**Kick-off: replacement rear air spring**

Garages need a replacement air spring for the rear axle of a passenger car. The original parts wear out before the car does. The spring stands between the body and the lower control arm. The arm guides it, and a separate damper ends its travel both ways. We expect to sell 30,000 a year.

**What the car fixes**
- Body seat: flat, 110 mm across.
- Arm seat: a hollow 10° cone, 100 mm across, with a 50 mm centre hole and 15 mm free behind it.
- Distance at ride height: 296 mm from the body seat to the edge of that hole.
- Air: a 4 mm polyamide line at up to 16 bar. Levelling must work in both ride settings.
- Electrics: one 12 V output of up to 1 A, through a sealed two-pin plug.

**What it must do**
- Carry 6 kN at kerb weight and 11 kN laden.
- Travel at least 50 mm in bump and 15 mm in rebound without hard contact.
- Give 30 to 50 N/mm at kerb weight, and at least 20% more on command. With no current it must return to the softer ride.
- Stay within a 170 mm diameter, apart from the line and lead.
- Weigh no more than 2.2 kg.
- Not burst below 30 bar.
- Work from -40 to 80 °C in grit, salt and spray, with its electrical parts to IP67.
- Keep road noise out of the body.

**Cost and shop**

Works cost should stay under 70 euros. We are plastics and rubber moulders with a small metal-forming shop. We can't re-form rubber once it is cured, and castings must be bought in and machined.

The designer's answer:

**Area, pressure and the 170 mm well**

The supply ends at 16 bar. I take 14 bar as the highest working pressure, so that levelling never depends on the last of it. The laden 11 kN then needs 11,000 / 1.4 = 7,860 mm², a circle of 100 mm. I want some margin and design for 12.5 kN.

A rolling sleeve suits this: one fold of rubber rolls between an outer wall and a piston, and nothing slides. The question is whether the sleeve stands free or runs in a tube. A free sleeve of 125 mm bore carries its own hoop load, 2.5 × 62.5 = 156 N/mm at 25 bar. One cord ply holds 120 N/mm along its cords, and cords slanted for rolling give only part of that round the hoop. More plies make a thicker wall, which is harsh over small bumps. Inside a tube the cords carry little more than the fold's pull, 2.5 × 9.25 = 23 N/mm. I choose the tube, with two crossed plies in a 2.4 mm chloroprene wall.

The guide is 128 × 1.5 mm aluminium tube, 5052-H32. With its 125 mm bore and an 88 mm piston, the middle of the fold is 106.5 mm across, or 8,908 mm². That carries 12.5 kN at 14 bar and the brief's 11 kN at 12.3 bar. Hoop stress is 2.5 × 62.5 / 1.5 = 104 MPa at 25 bar and 125 MPa at 30 bar. Steel of the same wall would add about 0.45 kg and break the mass limit. A thinner steel tube could carry the load, but its zinc would have to survive being rolled to shape on the sleeve.

I allow 58 mm of bump and 20 mm of rebound. The fold moves half as far, so it stays on the guide's straight bore. The piston widens to 93 mm where the fold arrives at full bump, which stiffens the last of the stroke.

**A fifth of the air behind a valve**

The rate is about 1.4 × absolute pressure × area² / volume. At 6 kN the gauge pressure is 6.7 bar. I estimate 2.10 litres in all, so 1.4 × 0.774 × 8,908² / 2,100,000 = 41 N/mm. Shutting off 0.42 litres leaves 1.68, and the rate rises by 2.10 / 1.68, or 25%.

A separate tank on the air line would save room in the spring, but the fitting's bore is 2.5 mm, or 4.9 mm², far too little to pass air during a bump. So the extra chamber sits in the cover, behind a bought valve with a 12 mm seat (113 mm²). The valve is normally open, so lost current gives the soft ride. It is pressure-balanced, so pressure doesn't move it.

For levelling, the port leads up a riser through the extra chamber and into the main one, whatever the valve does.

At 12.5 kN with the valve shut, 58 mm of bump gives 15 × (1.68 / 1.16)^1.4 = 25.2 bar absolute. The widening piston adds a little, so I expect about 24.5 bar gauge and rate the shell at 25. At the brief's own 11 kN and 50 mm it is about 19.5 bar.

The partition between the chambers must stand 14 bar, for instance if the main chamber is vented with the valve shut. If the car were loaded with the valve shut, full bump could put about 18 bar across it. The brief wants levelling in this setting too, so the dome must be worked out for 18 bar from outside, buckling included, unless the buyer confirms that the car opens the valve for loading. A flat 3.5 mm disc of 49 mm radius would see 0.75 × 1.4 × 49² / 3.5² = 206 MPa, hopeless in plastic. A deep dome of the same wall carries it mostly as membrane load.

**Holding rubber on polyamide**

Cast aluminium for cover and piston would resist creep, but we would buy the castings and machine every seat. The cost aim decides for injection-moulded PA6 with 30% glass. Side slides form the grooves; only the valve's bore, two grooves and the port's thread are cut afterwards.

Steel rings are shrunk over the sleeve at both ends, onto seats with four ribs each. The 2.4 mm wall is left 2.0 mm in the grooves and 1.4 mm on the ribs, 29% squeeze on average. Polyamide would creep away from that pressure, so a 2 mm steel ring is expanded behind each seat. All these rings are parted from mild-steel tube, chamfered and zinc-plated.

Between the cover's ring and the guide's waist the sleeve has no tube. Hoop load there is 2.5 × 54.8 = 137 N/mm, so I wind in an aramid belt good for 450 N/mm. An expanded locking ring pinches the sleeve in the waist and keeps the guide in place.

A sleeve like this could be cured as a straight hose and then turned back and blown out. We can't re-form cured rubber, so it is built on a mandrel and cured in its fitted shape. Only its short cuff is unrolled for the press at the piston.

The partition and piston cap are hot-gas welded to their mates. Each weld is a 3 mm tongue with 1.2 mm to melt, in a groove that traps the bead. They share one plastic for this reason.

**Two seats and a dirty wheel arch**

At the body, a 104 mm steel plate carries a natural-rubber pad, 4.5 mm thick under the cover, against road noise. At the arm, a 3 mm steel cone of 10° is moulded into the piston cap, and a 48 mm knob centres it in the hole. Nothing is bolted; the car's weight seats both ends.

A blow-moulded boot in a soft PP grade with EPDM keeps grit from the fold. Its second pleat catches the guide's collar and its neck is clamped on the cap. A smooth band passes over the guide with 2.3 mm of room. Four 3 mm vents let it breathe, and four 8 mm drains sit in its shoulder, the lowest place on the car.

I buy the valve with its holding circuit and potted lead, the M8 x 1 line fitting, O-rings, circlip, clamp, connector and cords.

**Putting it together**

The support rings go into cover and piston, and the partition and the piston cap are welded on. The valve enters from the body side, behind its circlip, and the fitting is screwed in. The sleeve is crimped to the piston and rolled back. The guide goes on, the locking ring is expanded and the waist rolled onto it. The sleeve is then crimped to the cover, and the unit is leak-tested before the boot hides it. Bracket, rivets, pad, connector and shipping pin follow.

**Against the brief**

- Load: the area is met, 11 kN at 12.3 bar; the crimps and welds that hold this pressure are to be tested.
- Travel: 58 and 20 mm with the piston on its axis, not yet shown with the arm's tilt. At full bump its nose is only about 3.4 mm from the dome, so the damper's stop must be sound, and the nose's clearance must be worked out along the arm's arc, to be asked of the buyer, before the tilt is tested.
- Rate: 41 N/mm and 25% more, both from estimated volumes; to be tested. A much larger step would need a chamber that this layout has no room for.
- Soft without current: met, the valve rests open. Levelling: the riser feeds both settings, but loading in the firmer one awaits the partition's sum.
- Seats, distance and 4 mm line: met, with a 104 mm plate on 110, a 92 mm cone in 100, a knob 9 mm into the 15 free, 296 mm between the seats and a 4 mm fitting.
- Diameter: met, about 152 mm at ride height and a few millimetres more with the pleats folded.
- Mass: not shown, as an estimate of 2.0 kg is too near the 2.2 allowed; the parts' volumes must be summed and a unit weighed.
- Current: met, 8 W / 12 V = 0.67 A for pulling in and 1.5 W / 12 V = 0.125 A for holding. The coil can't bear 8 W continuously, and the brief promises only a 12 V output. So the valve is bought with its own circuit, potted into its base, which lowers the power once the poppet has pulled in, at some extra cost. That it holds the firmer ride at 80 °C without overheating is to be tested.
- Burst, life, temperature, IP67, dirt and noise: to be tested. The O-rings must be an NBR grade for -40 °C; common ones stiffen near -30 °C.
- Cost: not costed; prices at 30,000 a year must be summed against the 70 euros. Moulded pressure parts, rings from stock tube and a bought valve serve it.

The 42% squeeze on the rib crests is to lock the cords; crimped samples must be cut open, and the ribs made lower if it harms them. Three things worry me most before testing: the hold of the piston's crimp, how well the arm alone guides the piston, and whether 1.2 mm of melt is enough at the piston's weld.

design.py (build123d, millimetres) builds the pieces and their assembly, and ends with product, the parts list, where each made piece names the folder of its shop programs. Its other words: bodies: what moves as one, the first standing still; joins: how the copies of a body hold; joints: a tree, each at 0 in the pose drawn; holds_by: the pair that keeps a setting, or hand, or load; loose: taken away before the rest moves; flexible: thin and springy; stops: copies that meet at the end of a range; cables: drawn only; order: each copy with the way it comes from, and how far; show: about six seconds of the product at work; stands: false if it is held, hung or bolted down; mounted: what a wall, door or bench holds; slings: cloth or cord fast to two bodies; part_of: the larger machine; in_place: wound, tied or threaded where it sits; carries: the load of its use; yearly: how many are made in a year; spec: the ratings, loads, sizes and flows of such a product.

FILE: design.py
"""Rear air spring: a guided rolling sleeve under a pleated boot, with a switched extra chamber."""
import math

from build123d import *


# Levels count from the end plate's underside. Profiles are (radius, level) or (radius, level, fillet).
LIFT = 53
BUMP, REBOUND = 58, 20  # stroke
WORKING_BAR, PEAK_BAR, SPRING_LOAD = 14, 25, 12500
DRAFT = 1

# End plate and seat pad
SHEET, PLATE_R, PLATE_H, PLATE_BEND, PLATE_HOLE = 1.5, 52, 5, 4.5, 17
MARKS, MARK_AT, MARK_TURN, MARK_R, MARK_DEEP, MARK_HOLE = 9, 42, 5, 4.5, 0.7, 2
HOLLOW_AT, HOLLOW_TURN, HOLLOW_R, HOLLOW_DEEP, HOLLOW_HOLE = 22, 13, 10, 1.2, 8
PAD_R, PAD_TOP, NOTCH_W, NOTCH_Z = 51, 18.5, 17, 8.5
SEGMENTS, SEGMENT_ROWS, SEGMENT_H, SEGMENT_PROUD, SEGMENT_GAP = 36, (8.5, 13.5), 2.8, 0.5, 3
PAD_STRETCH, NUBS, NUB_Z, NUB_D, NUB_H, FOOT_GROOVE_R = 0.8, 12, 9.5, 3, 0.8, 45.5  # its nubs catch in a groove round the cover's foot
PAD_SKIN = 1.5

# Cover and bracket
FLANGE_R, FLANGE_Z, SHOULDER_Z, COLLAR_R = 56.5, 21.5, 25.5, 54
EAR_AT, EAR_TURN, EAR_R, EAR_ROOT, EAR_HOLE = 66.5, 55, 5.8, 21, 6.2
CLIP_TURN, CLIP_AT, CLIP_Z, CLIP_TILT = 34, 66.5, 26.5, 26
CLIP_L, CLIP_H, CLIP_W, CLIP_WALL, CLIP_WEB, EYE_AT, HEEL_Z = 14, 8.5, 6, 1.2, 3, 3, 13
WALL, FOOT_R, FOOT_Z, COVER_RIM_R, COVER_TOP = 4, 46.5, 6, 51.5, 52
BOSS_TOP, MOUTH_R, RIBS, RIB_T = 36, 17, 10, 2.2  # the valve's boss; its mouth lets the O-ring pass the lead's tunnel untouched
FLOOR_RIB_T, FLOOR_RIB_KNEE, FLOOR_RIB_Z = 3, 35, SHOULDER_Z - 0.5  # the floor's ribs slope down from the boss's top, then run level, clear of the support ring's expander
LEAD_D, LEAD_TURN, TUNNEL_W, TUNNEL_H, THROAT = 4, 18, 5, 8, 3.2  # the lead's way out under the cover, and the slots that grip it

# Air port: ISO 6149-1 M8 x 1, for a screw-in connector that takes 4 mm polyamide air line
PORT_Z, PORT_FACE, PORT_BOSS, HEX, HEX_H, HEX_CHAMFER = 19, 57.5, 13, 10, 4, 0.7
SHIP_D, SHIP_L, SHIP_RIBS = 7.5, 12, (1.5, 5, 8.5)
# Its inside, by depth from the boss's face
PORT_D, PORT_PITCH, THREAD_L, TUBE, TUBE_STOP, ORIFICE, PULL = 8, 1, 18, 4, 12, 2.5, 30
PORT_CORE, TAP_L, CORE_L, PORT_L = PORT_D - PORT_PITCH, THREAD_L + 2, THREAD_L + 11, THREAD_L + 14.5
GLAND_D, GLAND_L, GLAND_SLOPE, RELIEF_D, RELIEF_L, PORT_SEAL_D, PORT_CORD = 9.1, 1.6, 12, 6.4, 2, 6.1, 1.6
RISER_R, RISER_BORE, RISER = 6, 3, Pos(0, CORE_L - PORT_CORE / 2 - PORT_FACE)  # leads from the port past the extra chamber into the main one

# Boot
CREST_R, ROOT_R, CREST_BEND, ROOT_BEND, LIP_R, LIP_Z = 75, 67.5, 2.4, 1.2, 68.5, 51  # a blown crest wants a radius of twice the wall
CREST_TIP, SEAM_H, SEAM_W = 2.4, 0.2, 0.5  # a crest's sharp corner lies so far beyond its rounding; the mould's seam
LOWER_Z, LOWER_PITCH, UPPER_Z, UPPER_PITCH, UPPER_PLEATS = 65, 12, 236, 10, 5
LOWER_PLEATS = [(63, 68), (63, 71.5), (65.5, 74), (ROOT_R, CREST_R), *[(ROOT_R, 76)] * 5, *[(ROOT_R, CREST_R)] * 2]  # root below, crest
BOOT_T, NECK_Z, NECK_TOP, CLAMP_W, CLAMP_T = 1.2, 278, 287.5, 7, 0.6
DRAINS, DRAIN_D, DRAIN_AT = 4, 8, 54  # in the boot's shoulder, which is its lowest place on the car

# Sleeve, rings and guide
HOSE_R, COVER_RING_R, COVER_RING_Z, COVER_RING_W = 56, 57, 30, 14
DIES, DIE_TURN, DIE_MARK = 8, 36, 0.1  # the press leaves a ridge between its dies
PLY, CORDS_T, BELT_T, RING_T, LOBE_Z = 2.4, 0.8, 0.4, 2, 196
NOSE_RING_R, NOSE_RING_Z, NOSE_RING_W = 42, 164, 14
SQUEEZE, RIB_H, BEAD_H, SUNK = 0.7, 0.6, 0.8, 0.45  # the ply is squeezed by 29% on average; SUNK of that is drawn on the ring's side
COVER_SUPPORT_R, COVER_SUPPORT_W, NOSE_SUPPORT_R, NOSE_SUPPORT_W, TAPER = 48.2, 22.5, 34, 18, 0.3  # steel behind both crimp seats, with their draft
GUIDE_R, GUIDE_T, GUIDE_TOP, GUIDE_COLLAR_R, GUIDE_BEND, VENTS, VENT_D = 64, 1.5, 216, 69.5, 3.5, 4, 3
GUIDE_BORE_R, GUIDE_Z = GUIDE_R - GUIDE_T, LOWER_Z + LOWER_PITCH - GUIDE_T / 2  # the collar lies in the second pleat
VENT_AT = GUIDE_BORE_R  # the vents lie on the tube's own radius, where rolling the collar doesn't stretch the metal
WAIST_R, WAIST_TOP, CONE_TOP, TURN_IN = HOSE_R - 0.3, 93, 103, 4  # bore of the guide's waist; its top edge leans in, away from the pleats
LOCK_RING_R, LOCK_RING_Z, LOCK_RING_W = WAIST_R - PLY + SQUEEZE, 82, 8

# Hot-gas welds: a tongue, moulded longer by its melt, butts on the floor of a groove that traps the bead on both sides
TONGUE, MELT, TRAP, SKIRT, LAP = 3, 1.2, 1, 1.2, 3

# Piston, cap, top plate and partition
NOSE_Z, ROLL_R, ROLL_FROM, FLARE_R, RIM_R, PISTON_TOP = 158, 44, 186, 46.5, 47.5, 272.5
NOSE_SHOULDER, NOSE_SUPPORT_Z = NOSE_RING_Z + NOSE_RING_W, NOSE_Z + 2
CAP_R, CAP_BEAD, CAP_Z, CAP_SLOPE, HUB_R, KNOB_R, KNOB_RIBS, KNOB_TOP = 46.5, 0.75, 289, 10, 22, 24, 12, 305
NECK_R = CAP_R + BOOT_T - 0.4  # the boot's neck is tight on the cap
TOP_PLATE_R, TOP_FLAT_R, TOP_PLATE_T = 46, 25, 3
DOME_TOP, DOME_T, DOME_BEND, SOCKET_Z, SOCKET_TOP = 100, 3.5, 33, 70, 82

# Stiffness valve, by height from its base
VALVE_Z, VALVE_D, VALVE_FLANGE, COIL_D, COIL_TOP, NOSE_D, VALVE_L = 21, 32, 12, 28, 34, 22, 62
SEAT_D, SEAT_Z, VALVE_LIFT, SIDE_PORT, POPPET_D, POPPET_H, BALANCE_D, STEM_L = 12, 46, 3.5, 8, 15, 4, 3, 21
CORD, SEAL_D, SEAL_AT, NOSE_SEAL_D, NOSE_SEAL_AT, END_PLAY, LEAD_IN = 3, 27, 6, 17, 55, 0.2, 2

# Its circlip and groove: DIN 472, 32 x 1.2
INTERNAL_CIRCLIP_T = 1.2  # ring thickness
INTERNAL_CIRCLIP_LUG = 5.4  # height of the lugs, across the ring
INTERNAL_CIRCLIP_B = 3.2  # ring's width opposite the gap
INTERNAL_CIRCLIP_HOLE = 2.5  # plier holes
INTERNAL_CIRCLIP_GROOVE = 33.7  # groove diameter
INTERNAL_CIRCLIP_GAP = 6.6  # gap between the lugs, fitted
GROOVE_D, GROOVE_W = INTERNAL_CIRCLIP_GROOVE, 1.3

# Barbed pins and connector
PIN_HEAD_D, PIN_HEAD_H, PIN_D, PEG_D, PEG_HEAD_D, PEG_HEAD_H, PEG_PROUD = 15, 3.5, 5.8, 3.8, 8, 1.5, 4.5
PRONG_L, PRONG_W, PRONG_SPREAD, GRIP = 7, 2.8, 30, SHOULDER_Z - PAD_TOP
PRONG_Z = GRIP - 0.5  # the prongs start inside the ear, and bear on its edge
PIN_BORE, PEG_NECK, CAM_R, CAM_AT = PEG_D + 0.2, 3, 1, 0.65  # the peg pushes on a cam inside each prong
PLUG_AT, PLUG_TILT, PLUG_L, WIRE_D, WIRE_GAP, STRIPPED = (-74, -2, -46), 14, 43, 1.5, 4, 8

UP = (Align.CENTER, Align.CENTER, Align.MIN)
EARS = [Vector(0, -EAR_AT).rotate(Axis.Z, side * EAR_TURN) for side in (-1, 1)]
PORT = Location((0, -PORT_FACE, PORT_Z), (90, 0, 0))  # its z points out of the port
CLIP = Pos(CLIP_AT, 0, CLIP_Z) * Rot(0, -CLIP_TILT, 0)  # before it is turned about the axis
PLUG = Pos(PLUG_AT) * Rot(0, PLUG_TILT - 90, 0)


def polar(r, degrees, z=0):
    return Vector(r, 0, z).rotate(Axis.Z, degrees)


def walled(line, wall):
    """The closed profile of an even wall on the left of an open one (on its right, if negative)."""
    points = [Vector(p[:2]) for p in line]
    normals = [Vector(0, 0, 1).cross(b - a).normalized() for a, b in zip(points, points[1:])]
    back = []
    for corner, point, u, v in zip(line, points, normals[:1] + normals, normals + normals[-1:]):
        p = point + (u + v) * wall / (1 + u.dot(v))
        back.append((p.X, p.Y, *[r - wall * math.copysign(1, u.cross(v).Z) for r in corner[2:]]))
    return line + back[::-1]


def outline(profile):
    with BuildSketch() as face:
        with BuildLine():
            FilletPolyline([p[:2] for p in profile], radius=[(*p, 0)[2] for p in profile], close=True)
        make_face()
    return face.sketch


def turned(profile):
    with BuildPart() as body:
        with BuildSketch(Plane.XZ):
            add(outline(profile))
        revolve(axis=Axis.Z)
    return body.part


def bar(start, end, width, level, height, draft=DRAFT):
    """A bar along X that stands on a level and narrows upward."""
    with BuildPart() as body:
        with BuildSketch(Plane.YZ.offset(start)), Locations((0, level)):
            Trapezoid(width, height, 90 - draft, align=(Align.CENTER, Align.MIN))
        extrude(amount=end - start)
    return body.part


def crimp_seat(ring_r, z, width):
    """The root radius of a crimp seat, and its four rounded ribs, which fill half of their pitch; the grooves too squeeze the sleeve."""
    root, pitch = ring_r - RING_T - (PLY - SQUEEZE) - RIB_H / 2, width / 4
    rib = [(0, 0.1), (RIB_H, 0.4), (RIB_H, 0.6), (0, 0.9)]
    return root, [(root + r, z + (k + f) * pitch, 0.3) for k in range(4) for r, f in rib]


def weld_tongue(r, level, welded):
    """From its root on the outside, over its face, to its root on the inside. In welding its melt is upset into two beads."""
    inner, root, bead = r - TONGUE, level - LAP - 0.5, level - TONGUE * MELT / (2 * TRAP)
    if welded:
        return [(r, root), (r, bead), (r + TRAP, bead, 0.8), (r + TRAP, level), (inner - TRAP, level), (inner - TRAP, bead, 0.8), (inner, bead), (inner, root)]
    return [(r, root), (r - 0.05, level + MELT), (inner + 0.05, level + MELT), (inner, root)]


def weld_groove(r, level):
    """The groove over a tongue of that radius, from its inner skirt to the flange on its outer one."""
    inner, outer, low = r - TONGUE - TRAP, r + TRAP, level - LAP
    return [(inner - SKIRT, low), (inner, low), (inner, level), (outer, level), (outer, low), (outer + SKIRT, low), (outer + SKIRT, level + LAP, 1)]


def ears(less=0):
    """Both ears in plan, each widening into the ring that carries it."""
    root, tip = EAR_ROOT / 2 - less, polar(EAR_R - less, 75) + (EAR_AT, 0)
    with BuildSketch() as ear:
        with BuildLine():
            Polyline(tip, (FOOT_R + 2, root), (FOOT_R + 2, -root), (tip.X, -tip.Y))
            ThreePointArc(tip, (EAR_AT + EAR_R - less, 0), (tip.X, -tip.Y))
        make_face()
    return [ear.sketch.rotate(Axis.Z, side * EAR_TURN - 90) for side in (-1, 1)]


def dimples():
    """Place, radius, depth and hole of each emboss in the end plate."""
    marks = [(polar(MARK_AT, MARK_TURN + 360 / MARKS * k), MARK_R, MARK_DEEP, MARK_HOLE) for k in range(MARKS)]
    return marks + [(polar(HOLLOW_AT, HOLLOW_TURN), HOLLOW_R, HOLLOW_DEEP, HOLLOW_HOLE)]


def cone(r):
    """Level of the cap's top face at a radius."""
    return CAP_Z + (RIM_R - r) * math.tan(math.radians(CAP_SLOPE))


def make_end_plate(pierced=True):
    with BuildPart() as plate:
        add(turned(walled([(0, 0), (PLATE_R, 0, PLATE_BEND), (PLATE_R, PLATE_H)], SHEET)))
        for place, r, deep, hole in dimples():
            with Locations(place):
                Cylinder(r + 0.8, SHEET, align=UP, mode=Mode.SUBTRACT)
                add(turned(walled([(0, deep), (r - 3 * deep, deep, SHEET), (r, 0, 2 * SHEET), (r + 0.8, 0)], SHEET)))
                if pierced:
                    Cylinder(hole / 2, 4 * SHEET, mode=Mode.SUBTRACT)
        if pierced:
            Cylinder(PLATE_HOLE / 2, 4 * SHEET, mode=Mode.SUBTRACT)
    return plate.part


def make_seat_pad():
    bore = FOOT_R - PAD_STRETCH  # drawn unstretched
    with BuildPart() as pad:
        add(turned([(0, SHEET), (PLATE_R - SHEET, SHEET, PLATE_BEND - SHEET), (PLATE_R - SHEET, PLATE_H), (PAD_R, PLATE_H),
                    (PAD_R, PAD_TOP), (bore, PAD_TOP), (bore, FOOT_Z, 1), (0, FOOT_Z)]))
        with BuildSketch(*[Plane.XY.offset(z) for z in SEGMENT_ROWS]):
            Circle(PAD_R + SEGMENT_PROUD)
            with PolarLocations(PAD_R, SEGMENTS, 180 / SEGMENTS):
                Rectangle(2, SEGMENT_GAP, mode=Mode.SUBTRACT)
            Circle(PAD_R - 2, mode=Mode.SUBTRACT)
        extrude(amount=SEGMENT_H)
        with Locations((0, 0, NUB_Z)), PolarLocations(bore - NUB_H + NUB_D / 2, NUBS, 180 / NUBS):
            Sphere(NUB_D / 2)
        add(bar(FOOT_R - 3, PLATE_R, NOTCH_W, NOTCH_Z, PAD_TOP, 0), rotation=(0, 0, -90), mode=Mode.SUBTRACT)
        add(bar(FOOT_R - 3, PLATE_R, THROAT, NOTCH_Z, PAD_TOP, 0), rotation=(0, 0, LEAD_TURN), mode=Mode.SUBTRACT)  # grips the lead
        Cylinder(PLATE_HOLE / 2, FOOT_Z - PAD_SKIN, align=UP, mode=Mode.SUBTRACT)
        with Locations(polar(HOLLOW_AT, HOLLOW_TURN)):
            Cylinder(HOLLOW_HOLE / 2, FOOT_Z - PAD_SKIN, align=UP, mode=Mode.SUBTRACT)
        add(make_end_plate(pierced=False), mode=Mode.SUBTRACT)
    return pad.part


def port_bore(tapped):
    floor = GLAND_D / 2 - GLAND_L * math.tan(math.radians(GLAND_SLOPE))
    with BuildPart() as bore:
        with Locations(PORT * Rot(180, 0, 0)):
            add(turned([(0, 0), (GLAND_D / 2, 0), (floor, GLAND_L), (PORT_CORE / 2, GLAND_L + floor - PORT_CORE / 2), (PORT_CORE / 2, CORE_L), (0, CORE_L)]))
            if tapped:
                Cylinder(PORT_D / 2, TAP_L, align=UP)
    return bore.part


def make_cover(machined=True, welded=True):
    root, ribs = crimp_seat(COVER_RING_R, COVER_RING_Z, COVER_RING_W)
    bore, floor, seat, ring_top = VALVE_D / 2, FOOT_Z + WALL, VALVE_Z + VALVE_FLANGE + END_PLAY, COVER_RING_Z + COVER_RING_W
    tongue = weld_tongue(COVER_RIM_R, COVER_TOP, welded)
    bead = [(root, ring_top + 0.5), (root + BEAD_H, ring_top + 1.5, 0.5), (root + BEAD_H, tongue[0][1], 0.5)]
    with BuildPart() as floor_rib:
        with BuildSketch(Plane.XZ):
            add(outline([(bore, floor - 1), (FOOT_R, floor - 1), (FOOT_R, FLOOR_RIB_Z), (FLOOR_RIB_KNEE, FLOOR_RIB_Z, 20), (bore, BOSS_TOP)]))
        extrude(amount=FLOOR_RIB_T, both=True)
        add(bar(bore + 2, FOOT_R - 2, FLOOR_RIB_T, floor - 1, BOSS_TOP - floor, DRAFT / 2), mode=Mode.INTERSECT)
    with BuildPart() as cover:
        add(turned([(MOUTH_R + 0.1, FOOT_Z), (FOOT_R - 0.15, FOOT_Z, 1.5), (FOOT_R, FLANGE_Z), (FLANGE_R - 0.05, FLANGE_Z), (FLANGE_R, SHOULDER_Z),
                    (root, SHOULDER_Z), *ribs, *bead, *tongue, (COVER_SUPPORT_R, SHOULDER_Z, 0.3), (FOOT_R - WALL, SHOULDER_Z, 2), (FOOT_R - WALL - 0.3, floor, 2),
                    (bore + WALL + 0.2, floor, 2), (bore + WALL - 0.2, BOSS_TOP, 2), (COIL_D / 2 + 0.3, BOSS_TOP), (COIL_D / 2 + 0.3, seat),
                    (bore - 0.45, seat), (bore - 0.25, FOOT_Z + TUNNEL_H + 3), (MOUTH_R, FOOT_Z + TUNNEL_H)]))
        with BuildSketch(Plane.XY.offset(SHOULDER_Z)):
            add(ears())
            Circle(root, mode=Mode.SUBTRACT)
        extrude(amount=FLANGE_Z - SHOULDER_Z, taper=DRAFT)
        with Locations(Pos(0, 0, FLANGE_Z)), Locations(EARS):
            Cylinder(EAR_HOLE / 2, WALL, align=UP, mode=Mode.SUBTRACT)
        # Floor ribs and the lead's tunnel
        with PolarLocations(0, RIBS, LEAD_TURN):
            add(floor_rib.part)
        with Locations(RISER * Pos(0, 0, PORT_Z)):  # the rib that crosses the riser stays out of its bore
            Cylinder(RISER_R - 1, BOSS_TOP, align=UP, mode=Mode.SUBTRACT)
        add(bar(bore + 2, FOOT_R - 2, TUNNEL_W + 6, FOOT_Z + 1, TUNNEL_H + 2), rotation=(0, 0, LEAD_TURN))
        add(bar(0, FOOT_R + 1, TUNNEL_W, FOOT_Z, TUNNEL_H), rotation=(0, 0, LEAD_TURN), mode=Mode.SUBTRACT)
        # The port's boss hangs from the flange; inside it stands on the floor and is cored from below
        with BuildSketch(Plane.XZ.offset(PORT_FACE)), Locations((0, PORT_Z)):
            Circle(PORT_BOSS / 2)
            Trapezoid(PORT_BOSS + 0.2, PORT_BOSS / 2, 90 - DRAFT, rotation=180, align=(Align.CENTER, Align.MAX))
        extrude(amount=FOOT_R - 2 - PORT_FACE)
        with BuildSketch(Plane.XY.offset(FOOT_Z + 1)), Locations((0, PORT_L - PORT_FACE + 0.2)):
            Rectangle(PORT_BOSS + 0.2, FOOT_R - PORT_FACE + PORT_L - 1, align=(Align.CENTER, Align.MAX))
        extrude(amount=SHOULDER_Z - FOOT_Z - 1, taper=DRAFT)
        add(bar(PORT_FACE - PORT_L + 3.5, FOOT_R + 1, PORT_BOSS - 7, FOOT_Z, PORT_Z - FOOT_Z - 7), rotation=(0, 0, -90), mode=Mode.SUBTRACT)
        with Locations(RISER):  # it ends level with the rim, and is welded with it
            add(turned([(RISER_R + 0.3, PORT_Z), *weld_tongue(RISER_R, COVER_TOP, welded), (RISER_BORE - 0.3, SHOULDER_Z), (RISER_BORE - 0.3, PORT_Z)]))
            add(turned([(0, PORT_Z), (RISER_BORE - 0.35, PORT_Z), (RISER_BORE - 0.3, SHOULDER_Z), (0, SHOULDER_Z)]), mode=Mode.SUBTRACT)
        add(port_bore(machined), mode=Mode.SUBTRACT)
        if machined:  # the valve's bore, its circlip groove with a lead-in behind, and the pad's groove
            add(turned([(0, FOOT_Z), (bore, FOOT_Z), (bore, VALVE_Z - GROOVE_W), (GROOVE_D / 2, VALVE_Z - GROOVE_W),
                        (GROOVE_D / 2, VALVE_Z), (bore, VALVE_Z + LEAD_IN), (bore, seat), (0, seat)]), mode=Mode.SUBTRACT)
            add(turned(walled([(FOOT_R, NUB_Z - NUB_D / 2), (FOOT_R, NUB_Z + NUB_D / 2)], FOOT_R - FOOT_GROOVE_R)), mode=Mode.SUBTRACT)
    return cover.part


def make_bracket():
    frame, heel, inner = Plane(CLIP * Rot(90, 0, 0)), PAD_R + 1, CLIP_WALL / 2 - CLIP_L / 2
    with BuildPart() as clip:
        with BuildSketch(frame):
            RectangleRounded(CLIP_L, CLIP_H, 0.6)
        with BuildSketch(Plane.XZ):  # the frame's arm passes under the cover's flange and leans on the pad
            toe, shoulder = [(CLIP * Pos(x, 0, z)).position for x, z in ((EYE_AT - THROAT, -CLIP_H / 2), (inner, 1))]
            Polygon((heel, HEEL_Z), (toe.X, toe.Z), (shoulder.X, shoulder.Z), (FLANGE_R + 0.5, shoulder.Z - 1), (FLANGE_R + 0.5, FLANGE_Z - 0.4),
                    (heel, FLANGE_Z - 0.4), align=None)
        extrude(amount=CLIP_W / 2, both=True)
        with BuildSketch(frame.offset(CLIP_W / 2)):
            RectangleRounded(CLIP_L - 2 * CLIP_WALL, CLIP_H - 2 * CLIP_WALL, 0.6)
        extrude(amount=CLIP_WEB - CLIP_W, taper=DRAFT, mode=Mode.SUBTRACT)
        with Locations(frame), Locations((EYE_AT, 0)):  # the lead snaps into its eye from below
            Cylinder(LEAD_D / 2 + 0.2, CLIP_W, mode=Mode.SUBTRACT)
            Box(THROAT, CLIP_H, CLIP_W, align=(Align.CENTER, Align.MAX, Align.CENTER), mode=Mode.SUBTRACT)
    with BuildPart() as bracket:
        with BuildSketch(Plane.XY.offset(PAD_TOP)):
            Circle(COLLAR_R)
            add(ears(0.4))
            Circle(FOOT_R + 0.2, mode=Mode.SUBTRACT)
            with Locations(EARS):
                Circle(EAR_HOLE / 2, mode=Mode.SUBTRACT)
            Rectangle(NOTCH_W, COLLAR_R, align=(Align.CENTER, Align.MAX), mode=Mode.SUBTRACT)
        extrude(amount=FLANGE_Z - PAD_TOP)
        add(clip.part, rotation=(0, 0, CLIP_TURN))
    return bracket.part

def make_barbed_pin(spread=PRONG_SPREAD):
    """An expanding rivet through the ears of bracket and cover; origin on its head's seat."""
    bore, root, recess, hinge = PIN_BORE / 2, PIN_D / 2 - 0.07, PEG_HEAD_H - PIN_HEAD_H, (PIN_D + PIN_BORE) / 4
    straight = [(PIN_D / 2 - 0.2, PRONG_L), (bore + 0.1, PRONG_L), (CAM_R + 0.5, CAM_AT + 0.3), (CAM_R, CAM_AT)]
    bent = [Vector(r - hinge, z).rotate(Axis.Z, -spread) + (hinge, PRONG_Z) for r, z in straight]
    with BuildPart() as prongs:
        with PolarLocations(0, 2, angular_range=180):
            add(bar(-PIN_HEAD_D, PIN_HEAD_D, PRONG_W, PRONG_Z, PRONG_L, 7))
        with Locations((0, 0, PRONG_Z)), PolarLocations(0, 2, 45, 180):
            Box(PIN_HEAD_D, 1, PRONG_L, align=UP, mode=Mode.SUBTRACT)
        add(turned([(bore, PRONG_Z), (root, PRONG_Z), *[(p.X, p.Y) for p in bent]]), mode=Mode.INTERSECT)
    with BuildPart() as pin:
        add(turned([(bore + 0.1, recess), (PEG_HEAD_D / 2 + 0.6, recess), (PEG_HEAD_D / 2 + 0.7, -PIN_HEAD_H), (PIN_HEAD_D / 2 - 0.05, -PIN_HEAD_H, 1),
                    (PIN_HEAD_D / 2, 0), (PIN_D / 2, 0), (root, PRONG_Z), (bore, PRONG_Z)]))
        add(prongs.part)
    return pin.part


def make_peg():
    r, head, top = PEG_D / 2, PEG_HEAD_H - PIN_HEAD_H, GRIP + PEG_PROUD
    neck = [(r, PRONG_Z), (PEG_NECK / 2, PRONG_Z + 1.1), (PEG_NECK / 2, PRONG_Z + 1.4), (r, PRONG_Z + 1.4)]  # the prongs' cams catch in here
    return turned([(0, 1.2 - PIN_HEAD_H), (1.1, 1.2 - PIN_HEAD_H), (1.2, -PIN_HEAD_H), (PEG_HEAD_D / 2, -PIN_HEAD_H, 0.4), (PEG_HEAD_D / 2, head),
                   (r, head), *neck, (r, top, 1.5), (0, top)])


def make_air_fitting():
    """Origin on the hexagon's seat; the thread points to -z. The line's metal grip ring and seal lie inside"""
    with BuildPart() as fitting:
        with BuildSketch():
            RegularPolygon(HEX / 2, 6, major_radius=False)
        extrude(amount=HEX_H)
        add(turned([(0, 0), (HEX * 0.6, 0), (HEX * 0.6, HEX_H - HEX_CHAMFER), (HEX * 0.48, HEX_H), (0, HEX_H)]), mode=Mode.INTERSECT)
        add(turned([(0, 0), (RELIEF_D / 2, 0), (RELIEF_D / 2, -RELIEF_L), (PORT_D / 2, -RELIEF_L), (PORT_D / 2, 0.6 - THREAD_L),
                    (PORT_D / 2 - 0.6, -THREAD_L), (0, -THREAD_L)]))
        add(turned([(0, HEX_H), (TUBE / 2 + 0.5, HEX_H), (TUBE / 2 + 0.05, HEX_H - 0.8), (TUBE / 2 + 0.05, -TUBE_STOP), (ORIFICE / 2, -TUBE_STOP),
                    (ORIFICE / 2, -THREAD_L), (0, -THREAD_L)]), mode=Mode.SUBTRACT)
    return fitting.part


def make_shipping_pin():
    """Origin on the fitting's face; the stem sticks in the line's seal."""
    r, stem, length = SHIP_D / 2, TUBE / 2 - 0.05, HEX_H + TUBE_STOP - 2
    ribs = [point for z in SHIP_RIBS for point in ((r - 0.1, z - 0.9), (r + 0.2, z - 0.6), (r + 0.2, z + 0.6), (r - 0.1, z + 0.9))]
    return turned([(0, -length), (stem - 0.5, -length), (stem, 1 - length), (stem, 0), (r - 0.1, 0), *ribs,
                   (r - 0.1, SHIP_L, 0.3), (r - 1.1, SHIP_L, 0.3), (r - 1.5, 2, 0.8), (0, 2)])


def make_ring(r, width, taper=0):
    with BuildPart() as ring:
        add(turned([(r, 0), (r + taper, width), (r + taper - RING_T, width), (r - RING_T, 0)]))
        chamfer(ring.edges().filter_by(GeomType.CIRCLE), 0.3)
    return ring.part


def make_cover_crimp_ring():
    with BuildPart() as ring:
        add(make_ring(COVER_RING_R, COVER_RING_W))
        with Locations((0, 0, 0.5)), PolarLocations(COVER_RING_R, DIES, DIE_TURN):
            Box(2 * DIE_MARK, 1.5, COVER_RING_W - 1, align=UP)
    return ring.part


def make_piston_crimp_ring():
    return make_ring(NOSE_RING_R, NOSE_RING_W)


def make_locking_ring():
    return make_ring(LOCK_RING_R, LOCK_RING_W)


def make_cover_support_ring():
    return make_ring(COVER_SUPPORT_R, COVER_SUPPORT_W, TAPER)


def make_piston_support_ring():
    return make_ring(NOSE_SUPPORT_R, NOSE_SUPPORT_W, TAPER)


def sleeve_face():
    """The sleeve's outer face, from the cover along the guide and round the lobe to the piston's nose; drawn at its full thickness."""
    seat, ring_top, nose = COVER_RING_R - RING_T + SUNK, COVER_RING_Z + COVER_RING_W, NOSE_RING_R - RING_T + SUNK
    lobe, fold = (GUIDE_BORE_R - ROLL_R) / 2, (RING_T - SUNK) / 2
    neck = [(HOSE_R, SHOULDER_Z), (HOSE_R, COVER_RING_Z - 2, 3), (seat, COVER_RING_Z, 1), (seat, ring_top, 1), (HOSE_R, ring_top + 2, 3)]
    body = [(HOSE_R, WAIST_TOP + 0.5, 10), (GUIDE_BORE_R, CONE_TOP, 10), (GUIDE_BORE_R, LOBE_Z + lobe, lobe - 0.1), (ROLL_R, LOBE_Z + lobe, lobe - 0.1), (ROLL_R, ROLL_FROM, 15)]
    cuff = [(NOSE_RING_R, NOSE_SHOULDER, 10), (NOSE_RING_R, NOSE_RING_Z - fold, fold - 0.1), (nose, NOSE_RING_Z - fold, fold - 0.1), (nose, NOSE_SHOULDER)]
    return neck + body + cuff


def make_cords():
    """The cords pass under both crimp rings, and end inside the rubber at the piston, so that no air creeps along them.
    Two crossed plies, laid at 41 and 39 degrees to the axis on the piston's diameter, are drawn as one layer"""
    face = sleeve_face()
    line = walled(face, (PLY - CORDS_T) / 2)[:len(face) - 1:-1]
    return turned(walled([*line[:-1], (line[-1][0], NOSE_SHOULDER - 1)], CORDS_T))


def make_belt():
    """Hoop cords over the plies hold the sleeve straight from the cover's ring into the guide's waist"""
    r = HOSE_R - (PLY - CORDS_T) / 2
    return turned(walled([(r, COVER_RING_Z + COVER_RING_W + 3), (r, LOCK_RING_Z)], -BELT_T))


def make_sleeve():
    """The shop can't turn a moulding back, so it is cured in its fitted shape"""
    with BuildPart() as sleeve:
        add(turned(walled(sleeve_face(), PLY)))
        add([make_cords(), make_belt()], mode=Mode.SUBTRACT)
    return sleeve.part


def make_guide():
    bore = [(GUIDE_COLLAR_R, GUIDE_Z), (WAIST_R, GUIDE_Z, GUIDE_BEND), (WAIST_R, WAIST_TOP, 10), (GUIDE_BORE_R, CONE_TOP, 10),
            (GUIDE_BORE_R, GUIDE_TOP - TURN_IN, 5), (GUIDE_BORE_R - TURN_IN / 2, GUIDE_TOP - 0.5)]
    with BuildPart() as guide:
        add(turned(walled(bore, -GUIDE_T)))
        with Locations((0, 0, GUIDE_Z)), PolarLocations(VENT_AT, VENTS):
            Cylinder(VENT_D / 2, 3 * GUIDE_T, mode=Mode.SUBTRACT)
    return guide.part


def make_piston(welded=True):
    root, ribs = crimp_seat(NOSE_RING_R, NOSE_RING_Z, NOSE_RING_W)
    bead, lip, tongue = root + BEAD_H, NOSE_SUPPORT_R - RING_T, weld_tongue(RIM_R, PISTON_TOP, welded)
    nose = [(lip, NOSE_Z), (bead, NOSE_Z, 1), (bead, NOSE_Z + 3, 0.5), (root, NOSE_Z + 4), *ribs, (root, NOSE_SHOULDER), (NOSE_RING_R, NOSE_SHOULDER, 0.5)]
    rolling_face = [(ROLL_R, ROLL_FROM, 15), (ROLL_R + 0.15, LOBE_Z + 3, 60), (FLARE_R, LOBE_Z + BUMP / 2, 60)]  # it widens along the lobe's way in bump
    inside = [(RIM_R - WALL, tongue[-1][1]), *[(r - WALL, z, bend) for r, z, bend in rolling_face[:0:-1]], (ROLL_R - WALL, ROLL_FROM, 5),
              (NOSE_RING_R - 2.8, NOSE_SHOULDER + 3.2, 1), (NOSE_SUPPORT_R + TAPER + 0.05, NOSE_SHOULDER + 3.2, 3), (NOSE_SUPPORT_R, NOSE_SUPPORT_Z), (lip, NOSE_SUPPORT_Z)]
    return turned(nose + rolling_face + tongue + inside)


def make_piston_cap():
    """Moulded round the top plate, which its ribs hold down. The boot's neck sits between the weld's flange and a bead."""
    groove, seat, plate = weld_groove(RIM_R, PISTON_TOP), cone(TOP_FLAT_R), cone(TOP_FLAT_R) + TOP_PLATE_T
    bore, bead = groove[0][0], CAP_R + CAP_BEAD
    with BuildPart() as rib:
        add(bar(0, RIM_R, 3, plate, KNOB_TOP - plate))
        add(turned([(HUB_R - 2, plate), (KNOB_R, plate), (KNOB_R - 0.1, KNOB_TOP - 5), (HUB_R - 2, KNOB_TOP - 1.5)]), mode=Mode.INTERSECT)
    with BuildPart() as gusset:  # under the cone, from the knob to the skirt
        add(bar(0, RIM_R, RIB_T, NECK_Z, KNOB_TOP - NECK_Z, -DRAFT / 2))
        add(turned([(HUB_R - 2, seat - 5.5), (bore + 1, NECK_Z + 4), (bore + 1, cone(bore) - 2), (HUB_R - 2, seat - 1.5)]), mode=Mode.INTERSECT)
    with BuildPart() as cap:
        add(turned([*groove, (CAP_R, PISTON_TOP + LAP, 1), (CAP_R, NECK_TOP), (bead, NECK_TOP + 0.3), (bead, cone(bead), 0.5),
                    (TOP_FLAT_R, seat, 2 * TOP_PLATE_T), (HUB_R, seat), (HUB_R, plate), (HUB_R - 0.2, KNOB_TOP, 4), (0, KNOB_TOP), (0, KNOB_TOP - WALL),
                    (HUB_R - WALL - 0.2, KNOB_TOP - WALL, 1.5), (HUB_R - WALL, cone(HUB_R - WALL) - WALL, 3), (bore - 0.2, cone(bore) - WALL, 1.5)]))
        with PolarLocations(0, KNOB_RIBS):
            add(rib.part)
            add(gusset.part)
    return cap.part


def make_top_plate(hole=HUB_R, rim=TOP_PLATE_R):
    with BuildPart() as plate:
        add(turned(walled([(0, cone(TOP_FLAT_R)), (TOP_FLAT_R, cone(TOP_FLAT_R), 2 * TOP_PLATE_T), (rim + 1, cone(rim + 1))], TOP_PLATE_T)))
        Cylinder(rim, KNOB_TOP, align=UP, mode=Mode.INTERSECT)
        if hole:
            Cylinder(hole, KNOB_TOP, align=UP, mode=Mode.SUBTRACT)
    return plate.part


def make_partition():
    """A deep dome. Its socket is open, so that it can give along the valve's nose; its pipe carries the cover's riser on through it."""
    groove, bore, cup = weld_groove(COVER_RIM_R, COVER_TOP), NOSE_D / 2 + 0.05, RISER_R + TRAP
    r = groove[0][0] + DOME_T
    socket = [(bore + 0.3, DOME_TOP, 1), (bore, SOCKET_TOP), (bore + 0.1, SOCKET_Z + LEAD_IN), (bore + 0.9, SOCKET_Z), (bore + DOME_T - 0.5, SOCKET_Z)]
    with BuildPart() as pipe:
        with Locations(RISER):
            add(turned([(0, COVER_TOP), (cup, COVER_TOP), (cup, COVER_TOP - LAP), (cup + SKIRT, COVER_TOP - LAP), (cup + SKIRT + 0.5, DOME_TOP), (0, DOME_TOP)]))
        add(turned([(0, 0), (r - 2, 0), (r - 2, DOME_TOP - 1.5, DOME_BEND - 1.5), (0, DOME_TOP - 1.5)]), mode=Mode.INTERSECT)
    with BuildPart() as partition:
        add(turned([*groove, (r, COVER_TOP + LAP, 2), (r - 0.5, DOME_TOP, DOME_BEND), *socket, (bore + DOME_T + 0.2, DOME_TOP - DOME_T, 1),
                    (r - DOME_T - 0.5, DOME_TOP - DOME_T, DOME_BEND - DOME_T)]))
        add(pipe.part)
        with Locations(RISER):
            add(turned([(0, COVER_TOP), (RISER_BORE, COVER_TOP), (RISER_BORE, COVER_TOP + LAP), (RISER_R - 0.8, COVER_TOP + LAP, 1),
                        (RISER_R - 0.3, DOME_TOP), (0, DOME_TOP)]), mode=Mode.SUBTRACT)
    return partition.part


def boot_line():
    """The boot's outer face, from its lip to its neck."""
    line = [(LIP_R, LIP_Z), (LIP_R, LIP_Z + 2.5, CREST_BEND)]
    for k, (root, crest) in enumerate(LOWER_PLEATS):
        z = LOWER_Z + k * LOWER_PITCH
        line += [(root, z - LOWER_PITCH / 2, ROOT_BEND), (crest + CREST_TIP, z, CREST_BEND)]
    line += [(ROOT_R, z + LOWER_PITCH / 2, ROOT_BEND)]  # the smooth band, which slides over the guide
    for k in range(UPPER_PLEATS):
        z = UPPER_Z + k * UPPER_PITCH
        line += [(ROOT_R, z - UPPER_PITCH / 2, ROOT_BEND), (CREST_R + CREST_TIP, z, CREST_BEND)]
    last = (CREST_R + CREST_TIP + 1.5, z - 0.5, CREST_BEND)  # it turns further, into the shoulder
    return [*line[:-1], last, (ROOT_R + 2, NECK_Z, 4), (NECK_R, NECK_Z + 0.3, 1.2), (NECK_R, NECK_TOP)]  # shoulder and neck


def boot_seam():
    """The ridge that the mould's parting leaves down both sides of the pleats."""
    line = [(r + SEAM_H, *rest) for r, *rest in boot_line()[:-2]]
    with BuildPart() as seam:
        with BuildSketch(Plane.XZ):
            add(outline(walled([*line[:-1], line[-1][:2]], BOOT_T / 2)))
            mirror(about=Plane.YZ)
        extrude(amount=SEAM_W / 2, both=True)
    return seam.part


def make_boot():
    with BuildPart() as boot:
        add([turned(walled(boot_line(), BOOT_T)), boot_seam()])
        with Locations((0, 0, NECK_Z)), PolarLocations(DRAIN_AT, DRAINS, 180 / DRAINS):
            Cylinder(DRAIN_D / 2, 4 * BOOT_T, mode=Mode.SUBTRACT)
    return boot.part


def make_boot_clamp():
    with BuildPart() as clamp:
        with BuildSketch():
            Circle(NECK_R + CLAMP_T)
            with Locations((0, NECK_R + 1.5)):  # the pinched ear
                RectangleRounded(9, 4, 1.2)
                RectangleRounded(9 - 2 * CLAMP_T, 1.8, 0.6, mode=Mode.SUBTRACT)
            Circle(NECK_R, mode=Mode.SUBTRACT)
        extrude(amount=CLAMP_W)
    return clamp.part


def make_valve():
    """Its side ports open into the extra chamber, its nose into the main one. Coil, return spring and holding circuit lie inside"""
    def gland(r, ring, z):
        return [(r, z - 2), (ring / 2 + 0.25, z - 2), (ring / 2 + 0.25, z + 2), (r, z + 2)]

    base, nose, rest = VALVE_D / 2 - 0.05, NOSE_D / 2 - 0.05, SEAT_Z - VALVE_LIFT - POPPET_H
    outside = [(0, 0), (base, 0), *gland(base, SEAL_D, SEAL_AT), (base, VALVE_FLANGE), (COIL_D / 2, VALVE_FLANGE), (COIL_D / 2, COIL_TOP, 1),
               (nose, COIL_TOP), *gland(nose, NOSE_SEAL_D, NOSE_SEAL_AT), (nose, VALVE_L, 1)]
    inside = [(SEAT_D / 2, VALVE_L), (SEAT_D / 2, SEAT_Z), (POPPET_D / 2 + 1, SEAT_Z), (POPPET_D / 2 + 1, rest),
              (SEAT_D / 2 + 0.05, rest), (SEAT_D / 2 + 0.05, rest - STEM_L - 1), (0, rest - STEM_L - 1)]
    with BuildPart() as valve:
        add(turned(outside + inside))
        with Locations((0, 0, SEAT_Z - SIDE_PORT / 2 - 0.5)), PolarLocations(NOSE_D / 2, 4):
            Cylinder(SIDE_PORT / 2, SIDE_PORT, rotation=(0, 90, 0), mode=Mode.SUBTRACT)
    return valve.part


def make_valve_poppet():
    """Its sealed stem is as wide as the seat, and a bore leads the main chamber's air behind it, so that no pressure moves it."""
    with BuildPart() as poppet:
        with Locations((0, 0, SEAT_Z - VALVE_LIFT - POPPET_H)):
            Cylinder(POPPET_D / 2, POPPET_H, align=UP)
            Cylinder(SEAT_D / 2, STEM_L, align=(Align.CENTER, Align.CENTER, Align.MAX))
            Cylinder(BALANCE_D / 2, 2 * STEM_L, mode=Mode.SUBTRACT)
    return poppet.part


def make_o_ring(bore, cord):
    with BuildPart() as ring:
        Torus((bore + cord) / 2, cord / 2)
    return ring.part


def make_internal_circlip_ring():
    outer = INTERNAL_CIRCLIP_GROOVE / 2  # it presses on the groove's floor
    reach, across = outer - INTERNAL_CIRCLIP_LUG + INTERNAL_CIRCLIP_HOLE, INTERNAL_CIRCLIP_GAP / 2 + INTERNAL_CIRCLIP_HOLE  # a plier hole from the middle of the ring, and of the gap
    turn = math.asin(across / reach)
    with BuildPart() as ring:
        with BuildSketch() as flat:
            Circle(outer + INTERNAL_CIRCLIP_B)
            with Locations((0, -0.2 * INTERNAL_CIRCLIP_B)):
                Circle(outer - 0.8 * INTERNAL_CIRCLIP_B, mode=Mode.SUBTRACT)  # off centre: the ring thins towards its lugs
            with Locations(Location((0, 0, 0), (0, 0, math.degrees(turn)))):
                with Locations((-INTERNAL_CIRCLIP_GAP / 4, -outer)):
                    Rectangle(2 * INTERNAL_CIRCLIP_HOLE + INTERNAL_CIRCLIP_GAP / 2, 2 * INTERNAL_CIRCLIP_LUG)
            mirror(about=Plane.YZ)
            Circle(outer, mode=Mode.INTERSECT)
            Rectangle(INTERNAL_CIRCLIP_GAP, 2 * outer, align=(Align.CENTER, Align.MAX), mode=Mode.SUBTRACT)
            fillet(flat.vertices(), 0.2 * INTERNAL_CIRCLIP_B)
            with Locations(*[(side * across, -reach * math.cos(turn)) for side in (-1, 1)]):
                Circle(INTERNAL_CIRCLIP_HOLE / 2, mode=Mode.SUBTRACT)  # for the pliers
        extrude(amount=INTERNAL_CIRCLIP_T)
    return ring.part


def make_connector():
    """Origin on the face where the wires enter; the mouth points to +z."""
    steps = [(0, 2, 13.8, 14, 5, 0), (2, 5.5, 10.5, 11, 4, 0), (5.5, 11, 12, 12, 4.5, 0), (11, 27, 11.6, 12.4, 3, 0),
             (27, 35, 10, 11.6, 4, 0.8), (35, PLUG_L, 11.6, 11.6, 4.5, 0)]
    with BuildPart() as plug:
        for start, end, high, wide, corner, shift in steps:
            with BuildSketch(Plane.XY.offset(start)), Locations((shift, 0)):
                RectangleRounded(high, wide, corner)
            extrude(amount=end - start)
        with Locations((0, 0, 11)):  # guide ribs
            with GridLocations(12, 8, 2, 2):
                Box(1.8, 1.4, 16, align=UP)
            with GridLocations(4.5, 12.6, 2, 2):
                Box(1, 1.2, 14, align=UP)
        with Locations((0, -6.4, 13.5), (0, 6.4, 13.5)):  # latch noses
            Wedge(2.4, 3, 1.6, 1, 0.7, 1.4, 0.9, rotation=(-90, 0, 0))
        with Locations((6.1, 0, 7.5), (-6.1, 0, 7.5), (-6.9, -4, 22), (-6.9, -4, 25)):
            Sphere(0.8)
        with GridLocations(WIRE_GAP, 0, 2, 1):
            Cylinder(1.7, 1.5, align=UP, mode=Mode.SUBTRACT)
        with BuildSketch(Plane.XY.offset(PLUG_L)), Locations((0.6, 0)):  # the shroud round two blades
            RectangleRounded(7.4, 9.4, 3)
        extrude(amount=-14, mode=Mode.SUBTRACT)
        with Locations((0.6, 0, PLUG_L - 14)), GridLocations(0, WIRE_GAP, 1, 2):
            Box(1.2, 0.6, 8, align=UP)
    return plug.part

if __name__ == "__main__":
    base = Pos(0, 0, LIFT)
    port, valve, rivets = base * PORT, base * Pos(0, 0, VALVE_Z), [base * Pos(ear.X, ear.Y, PAD_TOP) for ear in EARS]
    pin, peg = make_barbed_pin(), make_peg()
    assembly = Compound(children=[
        base * make_cover(),  # Cover-1
        base * Pos(0, 0, SHOULDER_Z) * make_cover_support_ring(),  # Cover support ring-1
        base * make_partition(),  # Partition-1
        base * make_bracket(),  # Bracket-1
        base * make_seat_pad(),  # Seat pad-1
        base * make_end_plate(),  # End plate-1
        *[place * pin for place in rivets],  # Barbed pin
        *[place * peg for place in rivets],  # Peg
        port * Rot(0, 0, 15) * make_air_fitting(),  # Air fitting-1
        port * Pos(0, 0, -PORT_CORD / 2) * make_o_ring(PORT_SEAL_D, PORT_CORD),  # Port O-ring-1
        port * Pos(0, 0, HEX_H) * make_shipping_pin(),  # Shipping pin-1
        valve * make_valve(),  # Valve-1
        valve * make_valve_poppet(),  # Valve poppet-1
        valve * Pos(0, 0, SEAL_AT) * make_o_ring(SEAL_D, CORD),  # Valve O-ring-1
        valve * Pos(0, 0, NOSE_SEAL_AT) * make_o_ring(NOSE_SEAL_D, CORD),  # Nose O-ring-1
        valve * Pos(0, 0, -INTERNAL_CIRCLIP_T) * make_internal_circlip_ring(),  # Circlip-1
        base * make_sleeve(),  # Sleeve-1
        base * make_cords(),  # Cords-1
        base * make_belt(),  # Belt-1
        base * Pos(0, 0, COVER_RING_Z) * make_cover_crimp_ring(),  # Cover crimp ring-1
        base * Pos(0, 0, NOSE_RING_Z) * make_piston_crimp_ring(),  # Piston crimp ring-1
        base * Pos(0, 0, LOCK_RING_Z) * make_locking_ring(),  # Locking ring-1
        base * make_guide(),  # Guide-1
        base * make_piston(),  # Piston-1
        base * Pos(0, 0, NOSE_SUPPORT_Z) * make_piston_support_ring(),  # Piston support ring-1
        base * make_piston_cap(),  # Piston cap-1
        base * make_top_plate(),  # Top plate-1
        base * make_boot(),  # Boot-1
        base * Pos(0, 0, NECK_TOP - CLAMP_W - 0.8) * make_boot_clamp(),  # Boot clamp-1
        base * PLUG * make_connector(),  # Connector-1
    ])


def made(folder, material, finish="black plastic", **more):
    return {"folder": folder, "material": material, "finish": finish, **more}


def thread(male, start, end):
    return [{"male": male, "d": PORT_D, "pitch": PORT_PITCH, "from": start, "to": end}]


def at(point):
    return list(Vector(point) + (0, 0, LIFT))


def cable(d, finish, route):
    return {"d": d, "finish": finish, "through": [["cover", at(point), list(way)] for point, way in route]}


def put(copies, way, travel):
    return {"put": copies.split(", "), "from": way, "travel": travel}


# The two-core lead leaves the valve under the cover, climbs to the clip and hangs from there behind the plate
SHEATH_END = Vector(PLUG_AT) + (STRIPPED, 0, -1.5)
LEAD = [(polar(-2, LEAD_TURN, VALVE_Z), (0, 0, -1)),
        *[(polar(r, LEAD_TURN, FOOT_Z + TUNNEL_H - TUNNEL_W / 2), polar(1, LEAD_TURN)) for r in (6, FOOT_R)],
        (polar(63, LEAD_TURN + 4, 21), polar(1, LEAD_TURN + 40, 0.9)),
        ((Rot(0, 0, CLIP_TURN) * CLIP * Pos(EYE_AT, 0, 0)).position, polar(1, CLIP_TURN + 90)),
        ((42, 51, 21), (-10, 5, -8)), ((19, 55, 2), (-16, -4, -14)), ((-31, 20, -37), (-18, -13, -10)), (SHEATH_END, (-1, -0.2, -0.1))]
WIRES = [[(SHEATH_END + (0, 0, side * WIRE_D / 2), (-1, 0, 0)), ((PLUG * Pos(side * WIRE_GAP / 2, 0, 1.5)).position, PLUG.z_axis.direction)] for side in (1, -1)]
VALVE = "air spring stiffness valve, 2/2 cartridge, normally open, pressure-balanced, 12 V DC, 8 W to pull in and 1.5 W to hold, lowered by a circuit potted into its base, 30 bar, with potted two-core lead"
MOUTH = at((0, 1 - PORT_FACE - HEX_H, PORT_Z))
ABOVE, BELOW, FRONT = [0, 0, 1], [0, 0, -1], [0, -1, 0]

product = {
    "name": "Rear air spring",
    "yearly": 30000,
    "pieces": {
        "Cover": made("cover", "PA6-GF30", set=True, threads=thread(False, (0, -PORT_FACE, PORT_Z), (0, TAP_L - PORT_FACE, PORT_Z))),
        "Partition": made("partition", "PA6-GF30"),
        "Piston": made("piston", "PA6-GF30", set=True),
        "Piston cap": made("piston_cap", "PA6-GF30"),
        "Bracket": made("bracket", "PA6-GF30"),
        "Barbed pin": made("barbed_pin", "PA6", set=True),
        "Peg": made("peg", "PA6"),
        "Seat pad": made("seat_pad", "rubber NR", "black rubber"),
        "End plate": made("end_plate", "steel DC01", "zinc steel"),
        "Top plate": made("top_plate", "steel DC01", "zinc steel"),
        "Shipping pin": made("shipping_pin", "PP", "white plastic"),
        "Sleeve": made("sleeve", "rubber CR", "black rubber"),
        "Cover crimp ring": made("cover_crimp_ring", "mild steel S235", "zinc steel", set=True),
        "Piston crimp ring": made("piston_crimp_ring", "mild steel S235", "zinc steel", set=True),
        "Locking ring": made("locking_ring", "mild steel S235", "zinc steel", set=True),
        "Cover support ring": made("cover_support_ring", "mild steel S235", "zinc steel", set=True),
        "Piston support ring": made("piston_support_ring", "mild steel S235", "zinc steel", set=True),
        "Guide": made("guide", "aluminium 5052-H32", "aluminium", set=True),
        "Boot": made("boot", "PP", "black rubber", flexible=True),
        "Cords": {"bought": "dipped polyamide cord fabric, two plies of 0.4, 120 N/mm each", "material": "fabric", "finish": "black fabric", "grams": 60},
        "Belt": {"bought": "dipped aramid cord of 0.4, close wound, 450 N/mm", "material": "fabric", "finish": "black fabric", "grams": 4},
        "Air fitting": {"bought": "air suspension screw-in connector M8 x 1 for 4 mm line, with brass grip ring and seal, 30 bar", "material": "brass", "finish": "brass",
                        "grams": 7, "threads": thread(True, (0, 0, -RELIEF_L), (0, 0, -THREAD_L))},
        "Valve": {"bought": VALVE, "material": "steel", "finish": "zinc steel", "grams": 150},
        "Valve poppet": {"bought": VALVE, "material": "rubber NBR", "finish": "black rubber", "grams": 10},
        "Valve O-ring": {"bought": "ORING 27x3", "material": "rubber NBR"},
        "Nose O-ring": {"bought": "ORING 17x3", "material": "rubber NBR"},
        "Port O-ring": {"bought": "ORING 6.1x1.6", "material": "rubber NBR"},
        "Circlip": {"bought": "bore circlip DIN 472 32 x 1.2, groove 33.7 x 1.3, stainless", "material": "stainless spring steel 301", "finish": "stainless steel", "grams": 2.3, "flexible": True},
        "Boot clamp": {"bought": "stepless ear clamp 96 x 7 x 0.6", "material": "stainless steel 304", "finish": "stainless steel", "grams": 11},
        "Connector": {"bought": "sealed two-way car connector, 1.2 mm blades, 12 V 5 A", "material": "pa66", "finish": "black plastic", "grams": 5},
    },
    # Only the boot's neck goes with the piston; its second pleat stays on the guide's collar
    "bodies": {"cover": ["Cover-1"], "piston": ["Piston-1", "Piston cap-1", "Top plate-1", "Piston crimp ring-1", "Piston support ring-1", "Boot clamp-1", "Boot-1"],
               "poppet": ["Valve poppet-1"], "shipping pin": ["Shipping pin-1"]},
    "joins": [
        ["Partition-1", "Cover-1", "weld"], ["Piston cap-1", "Piston-1", "weld"],  # hot-gas welds
        ["Cover support ring-1", "Cover-1", "crimp"], ["Piston support ring-1", "Piston-1", "crimp"],  # widened until tight in their seats
        ["Piston cap-1", "Top plate-1", "overmould"], ["Seat pad-1", "End plate-1", "overmould"],
        ["Sleeve-1", "Cords-1", "overmould"], ["Sleeve-1", "Belt-1", "overmould"],  # rubber and cords are wrapped in layers on a mandrel and cured as one
        ["Cover crimp ring-1", "Sleeve-1", "crimp"], ["Sleeve-1", "Cover-1", "crimp"],
        ["Piston crimp ring-1", "Sleeve-1", "crimp"], ["Sleeve-1", "Piston-1", "crimp"],
        ["Locking ring-1", "Sleeve-1", "crimp"], ["Guide-1", "Sleeve-1", "crimp"],  # this ring is widened, and pinches the sleeve in the guide
        ["Seat pad-1", "Cover-1", "press"],  # stretched over the foot until its nubs catch
        ["Boot clamp-1", "Boot-1", "clamp"], ["Boot-1", "Piston cap-1", "press"],  # the neck is stretched over the cap, then clamped
        *[[f"Barbed pin-{k}", "Cover-1", "stake"] for k in (1, 2)],  # the peg spreads the prongs cold
        *[[f"Peg-{k}", f"Barbed pin-{k}", "snap"] for k in (1, 2)]],
    "joints": [
        # The air carries the piston. The car's control arm leads it on a flat arc, and the damper's stops end its stroke both ways
        {"name": "stroke", "type": "slide", "on": "cover", "moves": "piston", "at": at((0, 0, LOBE_Z)), "axis": ABOVE, "range": [-BUMP, REBOUND], "holds_by": "load"},
        {"name": "valve", "type": "slide", "on": "cover", "moves": "poppet", "at": at((0, 0, VALVE_Z + SEAT_Z)), "axis": ABOVE, "range": [0, VALVE_LIFT]},
        {"name": "unplug", "type": "slide", "on": "cover", "moves": "shipping pin", "at": at(PORT.position), "axis": FRONT, "range": [0, PULL], "loose": True}],
    "stops": [{"joint": "valve", "at": VALVE_LIFT, "between": ["Valve poppet-1", "Valve-1"]}],
    "slings": [[copy, "cover", "piston"] for copy in ("Sleeve-1", "Cords-1", "Boot-1")],
    "cables": [cable(LEAD_D, "black rubber", LEAD), cable(WIRE_D, "black plastic", WIRES[0]), cable(WIRE_D, "white plastic", WIRES[1])],
    "order": [
        {"put": ["Cover-1"]},
        put("Cover support ring-1", ABOVE, 30),
        put("Partition-1", ABOVE, 20),
        {"group": "valve", "steps": [{"put": ["Valve-1", "Valve poppet-1"]}, put("Valve O-ring-1", BELOW, 15), put("Nose O-ring-1", ABOVE, 15)]},
        put("@valve", BELOW, 80),
        put("Circlip-1", BELOW, 15),
        {"group": "fitting", "steps": [{"put": ["Air fitting-1"]}, put("Port O-ring-1", [0, 1, 0], 20)]},
        put("@fitting", FRONT, PULL),
        {"group": "bellows", "steps": [
            {"put": ["Sleeve-1"]},
            *[{"put": [copy], "in_place": "wound"} for copy in ("Cords-1", "Belt-1")],  # before the sleeve is cured
            put("Piston crimp ring-1", ABOVE, 60),  # it is crimped on the unrolled sleeve, which is then rolled back over it
            {"group": "cap", "steps": [{"put": ["Top plate-1"]}, put("Piston cap-1", BELOW, 20)]},
            {"group": "piston", "steps": [{"put": ["Piston-1"]}, put("Piston support ring-1", ABOVE, 120), put("@cap", ABOVE, 15)]},
            put("@piston", ABOVE, 70),
            put("Guide-1", BELOW, 200),
            put("Locking ring-1", BELOW, 110),
            put("Cover crimp ring-1", BELOW, 25)]},
        put("@bellows", ABOVE, 90),
        put("Boot-1", ABOVE, 260),
        put("Boot clamp-1", ABOVE, 30),  # it goes on open, and its ear is pinched
        put("Bracket-1", BELOW, 35),
        put("Barbed pin-1, Barbed pin-2", BELOW, 20),
        put("Peg-1, Peg-2", BELOW, 20),
        {"group": "seat", "steps": [{"put": ["End plate-1"]}, put("Seat pad-1", ABOVE, 10)]},
        put("@seat", BELOW, 20),
        put("Connector-1", [-1, 0, 0], 20),
        put("Shipping pin-1", FRONT, PULL)],
    "show": [{"move": {"unplug": PULL}, "seconds": 1}, {"move": {"stroke": -45}, "seconds": 1.2}, {"move": {"stroke": REBOUND}, "seconds": 1.2},
             {"move": {"valve": VALVE_LIFT, "stroke": 0}, "seconds": 0.6}, {"move": {"stroke": -38}, "seconds": 1}, {"move": {"stroke": 0, "valve": 0}, "seconds": 1}],
    "carries": [{"on": ["Top plate-1"], "newtons": SPRING_LOAD}],  # the air, not the sleeve, carries it from piston to cover
    "spec": {"volts": 12, "watts": 8, "ip": 67,
             "loads": [{"in": copy, "bar": PEAK_BAR} for copy in ("Cover-1", "Piston-1", "Piston cap-1", "Guide-1")] + [{"in": "Partition-1", "bar": WORKING_BAR}],
             # The line reaches the main chamber whatever the valve does, and the extra chamber only through the valve
             "flows": [{"of": "air", "bar": PEAK_BAR, "in": MOUTH, "out": at((0, 0, LOBE_Z)), "bore": 2, "open": {"unplug": PULL, "valve": VALVE_LIFT}},
                       {"of": "air", "bar": PEAK_BAR, "in": MOUTH, "out": at((0, VALVE_D, COVER_TOP)), "bore": 2,
                        "open": {"unplug": PULL, "valve": 0}, "shut": {"unplug": PULL, "valve": VALVE_LIFT}}]},
    "stands": False,
    "mounted": ["End plate-1"],  # nothing is bolted: the car's weight seats this plate on the body, and the top plate in the arm
    "part_of": "car rear suspension",
}
